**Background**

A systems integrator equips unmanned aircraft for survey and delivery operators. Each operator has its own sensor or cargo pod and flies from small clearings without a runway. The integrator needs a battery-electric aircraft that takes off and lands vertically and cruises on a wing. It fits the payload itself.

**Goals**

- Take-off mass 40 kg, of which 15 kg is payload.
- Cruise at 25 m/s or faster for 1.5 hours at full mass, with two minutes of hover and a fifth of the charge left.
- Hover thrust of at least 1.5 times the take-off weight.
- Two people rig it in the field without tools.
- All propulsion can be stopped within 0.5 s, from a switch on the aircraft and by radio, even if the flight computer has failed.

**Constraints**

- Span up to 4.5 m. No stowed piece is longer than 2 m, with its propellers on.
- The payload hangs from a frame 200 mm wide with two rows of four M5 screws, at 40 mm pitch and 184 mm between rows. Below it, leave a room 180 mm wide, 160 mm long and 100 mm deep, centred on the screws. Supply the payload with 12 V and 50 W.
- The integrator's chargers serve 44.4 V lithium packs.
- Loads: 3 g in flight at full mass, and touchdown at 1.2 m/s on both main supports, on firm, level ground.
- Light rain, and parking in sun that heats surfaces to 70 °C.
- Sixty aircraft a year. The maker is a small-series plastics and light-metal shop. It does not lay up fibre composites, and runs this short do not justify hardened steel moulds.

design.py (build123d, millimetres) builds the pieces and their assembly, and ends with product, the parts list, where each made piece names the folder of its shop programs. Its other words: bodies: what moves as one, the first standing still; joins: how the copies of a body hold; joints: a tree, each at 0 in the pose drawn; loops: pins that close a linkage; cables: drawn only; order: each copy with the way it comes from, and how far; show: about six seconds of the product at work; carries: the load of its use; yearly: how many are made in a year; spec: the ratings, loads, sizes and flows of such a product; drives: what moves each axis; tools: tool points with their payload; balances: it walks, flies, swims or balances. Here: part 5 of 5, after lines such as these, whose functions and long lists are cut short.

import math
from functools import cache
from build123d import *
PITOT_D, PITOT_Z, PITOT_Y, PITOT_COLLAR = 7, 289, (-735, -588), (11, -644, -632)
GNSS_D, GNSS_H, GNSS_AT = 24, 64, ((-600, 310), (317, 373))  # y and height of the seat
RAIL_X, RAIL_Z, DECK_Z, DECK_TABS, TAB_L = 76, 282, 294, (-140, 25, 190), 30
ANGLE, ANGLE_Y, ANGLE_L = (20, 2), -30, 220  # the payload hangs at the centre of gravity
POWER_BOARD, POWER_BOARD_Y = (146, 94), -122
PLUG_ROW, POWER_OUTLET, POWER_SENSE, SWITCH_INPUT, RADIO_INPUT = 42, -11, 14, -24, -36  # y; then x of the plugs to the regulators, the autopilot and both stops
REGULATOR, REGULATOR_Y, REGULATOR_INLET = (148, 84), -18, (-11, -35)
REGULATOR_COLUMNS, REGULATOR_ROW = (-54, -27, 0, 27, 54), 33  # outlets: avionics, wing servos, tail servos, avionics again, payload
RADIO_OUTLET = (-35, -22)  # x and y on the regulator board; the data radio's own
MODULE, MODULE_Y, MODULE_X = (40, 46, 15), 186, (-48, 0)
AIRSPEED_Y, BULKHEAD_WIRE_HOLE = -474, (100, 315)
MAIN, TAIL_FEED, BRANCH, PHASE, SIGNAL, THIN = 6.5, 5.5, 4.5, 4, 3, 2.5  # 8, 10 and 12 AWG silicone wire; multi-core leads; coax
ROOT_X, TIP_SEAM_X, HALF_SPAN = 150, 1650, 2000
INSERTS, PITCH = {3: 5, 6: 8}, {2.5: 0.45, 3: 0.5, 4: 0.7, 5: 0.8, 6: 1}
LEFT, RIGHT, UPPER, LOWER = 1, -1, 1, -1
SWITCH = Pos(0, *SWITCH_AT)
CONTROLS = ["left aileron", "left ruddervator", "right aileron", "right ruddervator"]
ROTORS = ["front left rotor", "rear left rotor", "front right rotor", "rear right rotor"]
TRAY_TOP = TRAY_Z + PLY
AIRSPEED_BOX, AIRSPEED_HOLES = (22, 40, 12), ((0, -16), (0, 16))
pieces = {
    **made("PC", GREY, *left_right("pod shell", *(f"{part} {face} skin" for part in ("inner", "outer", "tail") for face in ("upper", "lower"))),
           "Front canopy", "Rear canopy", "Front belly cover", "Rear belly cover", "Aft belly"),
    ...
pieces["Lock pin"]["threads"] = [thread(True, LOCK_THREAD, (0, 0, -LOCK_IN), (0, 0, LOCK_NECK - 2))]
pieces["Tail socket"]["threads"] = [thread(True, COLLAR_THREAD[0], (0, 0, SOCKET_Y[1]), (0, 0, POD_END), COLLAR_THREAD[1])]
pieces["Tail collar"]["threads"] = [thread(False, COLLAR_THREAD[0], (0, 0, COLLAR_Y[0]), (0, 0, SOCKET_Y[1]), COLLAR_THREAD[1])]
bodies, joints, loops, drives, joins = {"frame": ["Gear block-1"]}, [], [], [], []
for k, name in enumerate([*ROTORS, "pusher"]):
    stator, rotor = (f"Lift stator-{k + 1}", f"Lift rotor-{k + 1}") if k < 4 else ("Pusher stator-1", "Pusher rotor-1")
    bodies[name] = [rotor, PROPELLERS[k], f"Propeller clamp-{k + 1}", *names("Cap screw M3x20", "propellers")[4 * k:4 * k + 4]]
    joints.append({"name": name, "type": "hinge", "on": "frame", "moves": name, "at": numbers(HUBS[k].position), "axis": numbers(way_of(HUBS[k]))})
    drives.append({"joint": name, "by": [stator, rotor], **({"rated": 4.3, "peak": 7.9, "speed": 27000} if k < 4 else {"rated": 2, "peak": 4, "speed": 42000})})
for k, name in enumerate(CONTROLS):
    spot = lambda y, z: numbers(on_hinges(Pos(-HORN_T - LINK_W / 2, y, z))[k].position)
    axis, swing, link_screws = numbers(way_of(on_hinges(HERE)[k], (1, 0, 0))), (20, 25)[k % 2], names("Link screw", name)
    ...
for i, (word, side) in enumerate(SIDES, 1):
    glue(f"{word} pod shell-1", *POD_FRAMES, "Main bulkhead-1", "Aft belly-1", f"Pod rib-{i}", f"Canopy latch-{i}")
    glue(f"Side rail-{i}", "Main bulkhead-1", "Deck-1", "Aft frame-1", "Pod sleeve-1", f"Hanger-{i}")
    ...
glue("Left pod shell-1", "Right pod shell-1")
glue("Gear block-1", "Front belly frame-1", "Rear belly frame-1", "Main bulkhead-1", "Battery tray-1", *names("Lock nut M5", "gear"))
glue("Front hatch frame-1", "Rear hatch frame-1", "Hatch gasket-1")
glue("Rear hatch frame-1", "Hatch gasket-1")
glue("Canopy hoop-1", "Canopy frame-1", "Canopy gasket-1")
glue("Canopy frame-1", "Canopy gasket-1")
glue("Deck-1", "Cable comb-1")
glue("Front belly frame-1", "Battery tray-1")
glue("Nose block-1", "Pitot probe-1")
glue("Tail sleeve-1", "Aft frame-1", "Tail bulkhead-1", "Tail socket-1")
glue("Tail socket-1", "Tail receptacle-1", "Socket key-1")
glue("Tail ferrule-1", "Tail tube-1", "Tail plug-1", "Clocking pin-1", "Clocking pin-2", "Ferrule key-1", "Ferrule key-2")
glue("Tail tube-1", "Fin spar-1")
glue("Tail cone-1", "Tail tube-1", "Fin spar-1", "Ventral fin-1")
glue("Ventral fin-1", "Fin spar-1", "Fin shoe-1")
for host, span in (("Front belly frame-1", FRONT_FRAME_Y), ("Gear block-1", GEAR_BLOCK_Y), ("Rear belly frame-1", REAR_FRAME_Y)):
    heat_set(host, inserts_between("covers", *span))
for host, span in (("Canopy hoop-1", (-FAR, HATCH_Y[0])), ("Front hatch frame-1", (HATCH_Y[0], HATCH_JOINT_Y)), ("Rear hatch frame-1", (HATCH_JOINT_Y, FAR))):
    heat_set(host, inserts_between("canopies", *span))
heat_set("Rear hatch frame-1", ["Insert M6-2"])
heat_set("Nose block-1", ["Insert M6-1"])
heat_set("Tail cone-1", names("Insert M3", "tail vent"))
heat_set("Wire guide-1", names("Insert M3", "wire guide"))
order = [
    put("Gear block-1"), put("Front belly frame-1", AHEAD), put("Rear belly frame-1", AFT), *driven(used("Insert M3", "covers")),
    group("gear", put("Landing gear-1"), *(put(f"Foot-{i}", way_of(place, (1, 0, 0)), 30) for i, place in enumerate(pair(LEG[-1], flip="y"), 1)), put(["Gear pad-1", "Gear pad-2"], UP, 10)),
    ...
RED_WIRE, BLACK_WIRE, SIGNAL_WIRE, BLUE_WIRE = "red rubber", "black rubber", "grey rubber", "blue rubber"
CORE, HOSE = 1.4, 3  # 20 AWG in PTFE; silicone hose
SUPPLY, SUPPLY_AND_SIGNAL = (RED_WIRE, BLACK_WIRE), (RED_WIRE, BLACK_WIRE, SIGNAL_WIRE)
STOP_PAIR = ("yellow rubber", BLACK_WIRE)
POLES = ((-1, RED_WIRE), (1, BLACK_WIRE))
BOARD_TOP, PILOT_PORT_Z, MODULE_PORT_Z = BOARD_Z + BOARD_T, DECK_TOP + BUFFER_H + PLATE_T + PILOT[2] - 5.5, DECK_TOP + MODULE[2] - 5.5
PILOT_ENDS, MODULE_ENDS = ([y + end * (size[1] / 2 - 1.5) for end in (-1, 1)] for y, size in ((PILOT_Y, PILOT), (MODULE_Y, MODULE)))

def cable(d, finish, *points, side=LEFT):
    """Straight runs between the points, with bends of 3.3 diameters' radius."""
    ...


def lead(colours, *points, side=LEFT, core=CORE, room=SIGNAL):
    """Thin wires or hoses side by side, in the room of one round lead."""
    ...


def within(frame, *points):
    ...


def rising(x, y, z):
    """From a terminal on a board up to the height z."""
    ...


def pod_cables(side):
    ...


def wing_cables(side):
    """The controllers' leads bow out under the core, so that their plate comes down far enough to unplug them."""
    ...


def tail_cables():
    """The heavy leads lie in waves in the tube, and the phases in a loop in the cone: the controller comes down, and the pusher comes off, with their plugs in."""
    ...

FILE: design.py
def avionics_cables():
    (front, rear), z, plug_y = PILOT_ENDS, PILOT_PORT_Z, POWER_BOARD_Y + PLUG_ROW
    hole_x, hole_z = BULKHEAD_WIRE_HOLE
    port = (AIRSPEED_BOX[1] / 2 - 1.5, AIRSPEED_Y, TRAY_TOP + AIRSPEED_BOX[2] - 5.5)
    forward = [(70, -70, 330), (70, -105, 328), (hole_x, -135, hole_z), (hole_x, -200, hole_z), (98, -330, 290), (96, -450, 270)]  # along the pod's side to the nose
    for pole, finish in POLES:
        yield cable(SIGNAL, finish, *rising(POWER_OUTLET - 2.5 * pole, plug_y, 324), *rising(REGULATOR_INLET[0] - 2.5 * pole, REGULATOR_Y + REGULATOR_INLET[1], 324)[::-1])
    yield from lead(SUPPLY_AND_SIGNAL, *rising(POWER_SENSE, plug_y, 328), (8, 8, 328), (0, 34, z), (0, front, z))
    for column, x in ((0, -6), (3, 6)):
        yield from lead(SUPPLY, *rising(REGULATOR_COLUMNS[column], REGULATOR_Y + REGULATOR_ROW, 329), (x, 14, 329), (x, 36, z), (x, front, z))
    yield from lead((BLACK_WIRE, SIGNAL_WIRE), (-12, rear, z), (-12, 148, z), (MODULE_X[0], 148, MODULE_PORT_Z + 8), (MODULE_X[0], MODULE_ENDS[0], MODULE_PORT_Z))
    x, y = RADIO_OUTLET  # its lead dips under the wing's leads and runs beside the autopilot
    yield from lead(SUPPLY, *rising(x, REGULATOR_Y + y, 322), (x, 40, 315), (x, 146, 315), (x - 4, MODULE_ENDS[0], MODULE_PORT_Z))
    yield from lead(SUPPLY_AND_SIGNAL, (-6, rear, z), (-6, 149, z), (-6, 151, MODULE_PORT_Z), (-6, MODULE_ENDS[0], MODULE_PORT_Z))
    to_stop = lambda x: [*rising(x, plug_y, 326), (x, -50, 326), (x, 0, 342)]
    yield from lead(2 * STOP_PAIR, *to_stop(SWITCH_INPUT), (SWITCH_INPUT, 226, 345), *within(SWITCH, (0, 0, -36), (0, 0, -20)), room=PHASE)
    yield from lead(2 * STOP_PAIR, *to_stop(RADIO_INPUT), (RADIO_INPUT, 80, 342), (-58, 120, 330), (-58, 152, MODULE_PORT_Z), (-58, MODULE_ENDS[0], MODULE_PORT_Z), room=PHASE)
    yield from lead(SUPPLY_AND_SIGNAL, (12, rear, z), (12, 150, z), (69, 140, 324), *forward, (60, *port[1:]), port)
    yield cable(THIN, BLACK_WIRE, (6, MODULE_ENDS[0], MODULE_PORT_Z), (6, 155, MODULE_PORT_Z), (-10, 158, 324), (-69, 156, 324), *((-x, y, h) for x, y, h in forward),
                (-30, -550, 285), (0, -572, 299), (0, GNSS_AT[0][0] + 4, 299), (0, GNSS_AT[0][0], GNSS_AT[0][1] - INSERTS[6]))
    yield cable(THIN, BLACK_WIRE, (12, MODULE_ENDS[1], MODULE_PORT_Z), (12, 218, MODULE_PORT_Z), (12, 218, 337), (12, 295, 337), (0, GNSS_AT[1][0], 345), (0, GNSS_AT[1][0], GNSS_AT[1][1] - INSERTS[6]))
    yield from lead(("clear", "clear"), (0, PITOT_Y[1], PITOT_Z), (0, -560, PITOT_Z), (-50, -515, 225), (-48, *port[1:]), (-port[0], *port[1:]), core=HOSE, room=2 * HOSE)  # total and static pressure


# Main rail: two 12S packs in parallel, 44.4 V, 60 Ah; 135 A in hover, 25 A in cruise, 480 A for seconds with all five motors at their peak. Each pack has a 200 A fuse; their anti-spark plugs are the isolator,
#   and charge the controllers' 5 mF through 5.6 ohm before their main contacts meet. Nothing switches in the drives' supply.
#   8 AWG from each pack to the power board, whose terminals bear 250 A. There each branch has its fuse in the plus:
#   160 A and 8 AWG to each wing socket, 12 AWG on to each lift controller; 80 A and 10 AWG to the pusher's controller. All five controllers are rated 120 A.
#   Each controller feeds its motor (lift 100 A, pusher 80 A at most) by three phase wires; the lift motors' Hall sensors, for the propeller lock, return by a fourth lead.
# Regulator board, fed from the power board; each rail has its own fuse and converter, and gives 5 A:
#   5 V, twice: the autopilot's two supply inputs, and through it the satellite receiver and the airspeed sensor.
#   5 V radio: the data radio with its stop relay, which so stays on when the autopilot fails.
#   12 V wings: both aileron servos (2.5 A stalled), both compasses and, by their second sockets, both lights; by the wing sockets and the outer panels' plugs.
#   12 V tail: both ruddervator servos, by the tail plug and the tail panels' plugs.
#   12 V payload: a free outlet.
# Signals: CAN from the autopilot to the five controllers, four servos, two compasses and the airspeed sensor; the voltage and each pack's current from the power board's divider and shunts.
# Stop: the arming switch and the radio's relay lie side by side. Either one closes both poles of a 12 V loop on the power board, which reaches each controller's stop input by a pair in its signal lead
#   and blocks its gate drivers in 0.1 s, without the autopilot; servos and avionics stay on. In flight the loop is open and dead: no broken core, loose plug, single short or brief touch stops a drive.
#   The aircraft is plugged in with the switch at stop, and the autopilot arms only after all five controllers have reported that stop, which proves the loop before each flight.
cables = [*(lead for side in (LEFT, RIGHT) for lead in (*pod_cables(side), *wing_cables(side))), *tail_cables(), *avionics_cables()]

product = {
    "name": "Electric VTOL fixed-wing UAV",
    "yearly": 60,
    "pieces": pieces, "bodies": bodies, "joins": joins, "joints": joints, "loops": loops, "drives": drives, "cables": cables, "order": order,
    "balances": True,
    "tools": [{"on": "Payload rail-1", "at": [0, ANGLE_Y, DECK_Z - 60], "payload_kg": 15}],
    "carries": [{"on": ["Payload rail-1", "Payload rail-2"], "newtons": 150}],
    "show": [
        {"move": {name: 20 for name in CONTROLS}, "seconds": 0.7},
        {"move": {name: -20 for name in CONTROLS}, "seconds": 0.9},
        {"move": {**{name: 0 for name in CONTROLS}, **{name: 1080 * turn for name, turn in zip(ROTORS, (1, -1, -1, 1))}}, "seconds": 1.8, "steady": True},
        {"move": {**{name: 1800 * turn for name, turn in zip(ROTORS, (1, -1, -1, 1))}, "pusher": -720}, "seconds": 1.2, "steady": True},
        {"move": {"pusher": -2160, **{name: 15 for name in CONTROLS}}, "seconds": 1.6, "steady": True},
    ],
    "spec": {"grams": 25000, "size": [2 * HALF_SPAN, None, 577], "volts": 44.4},
}
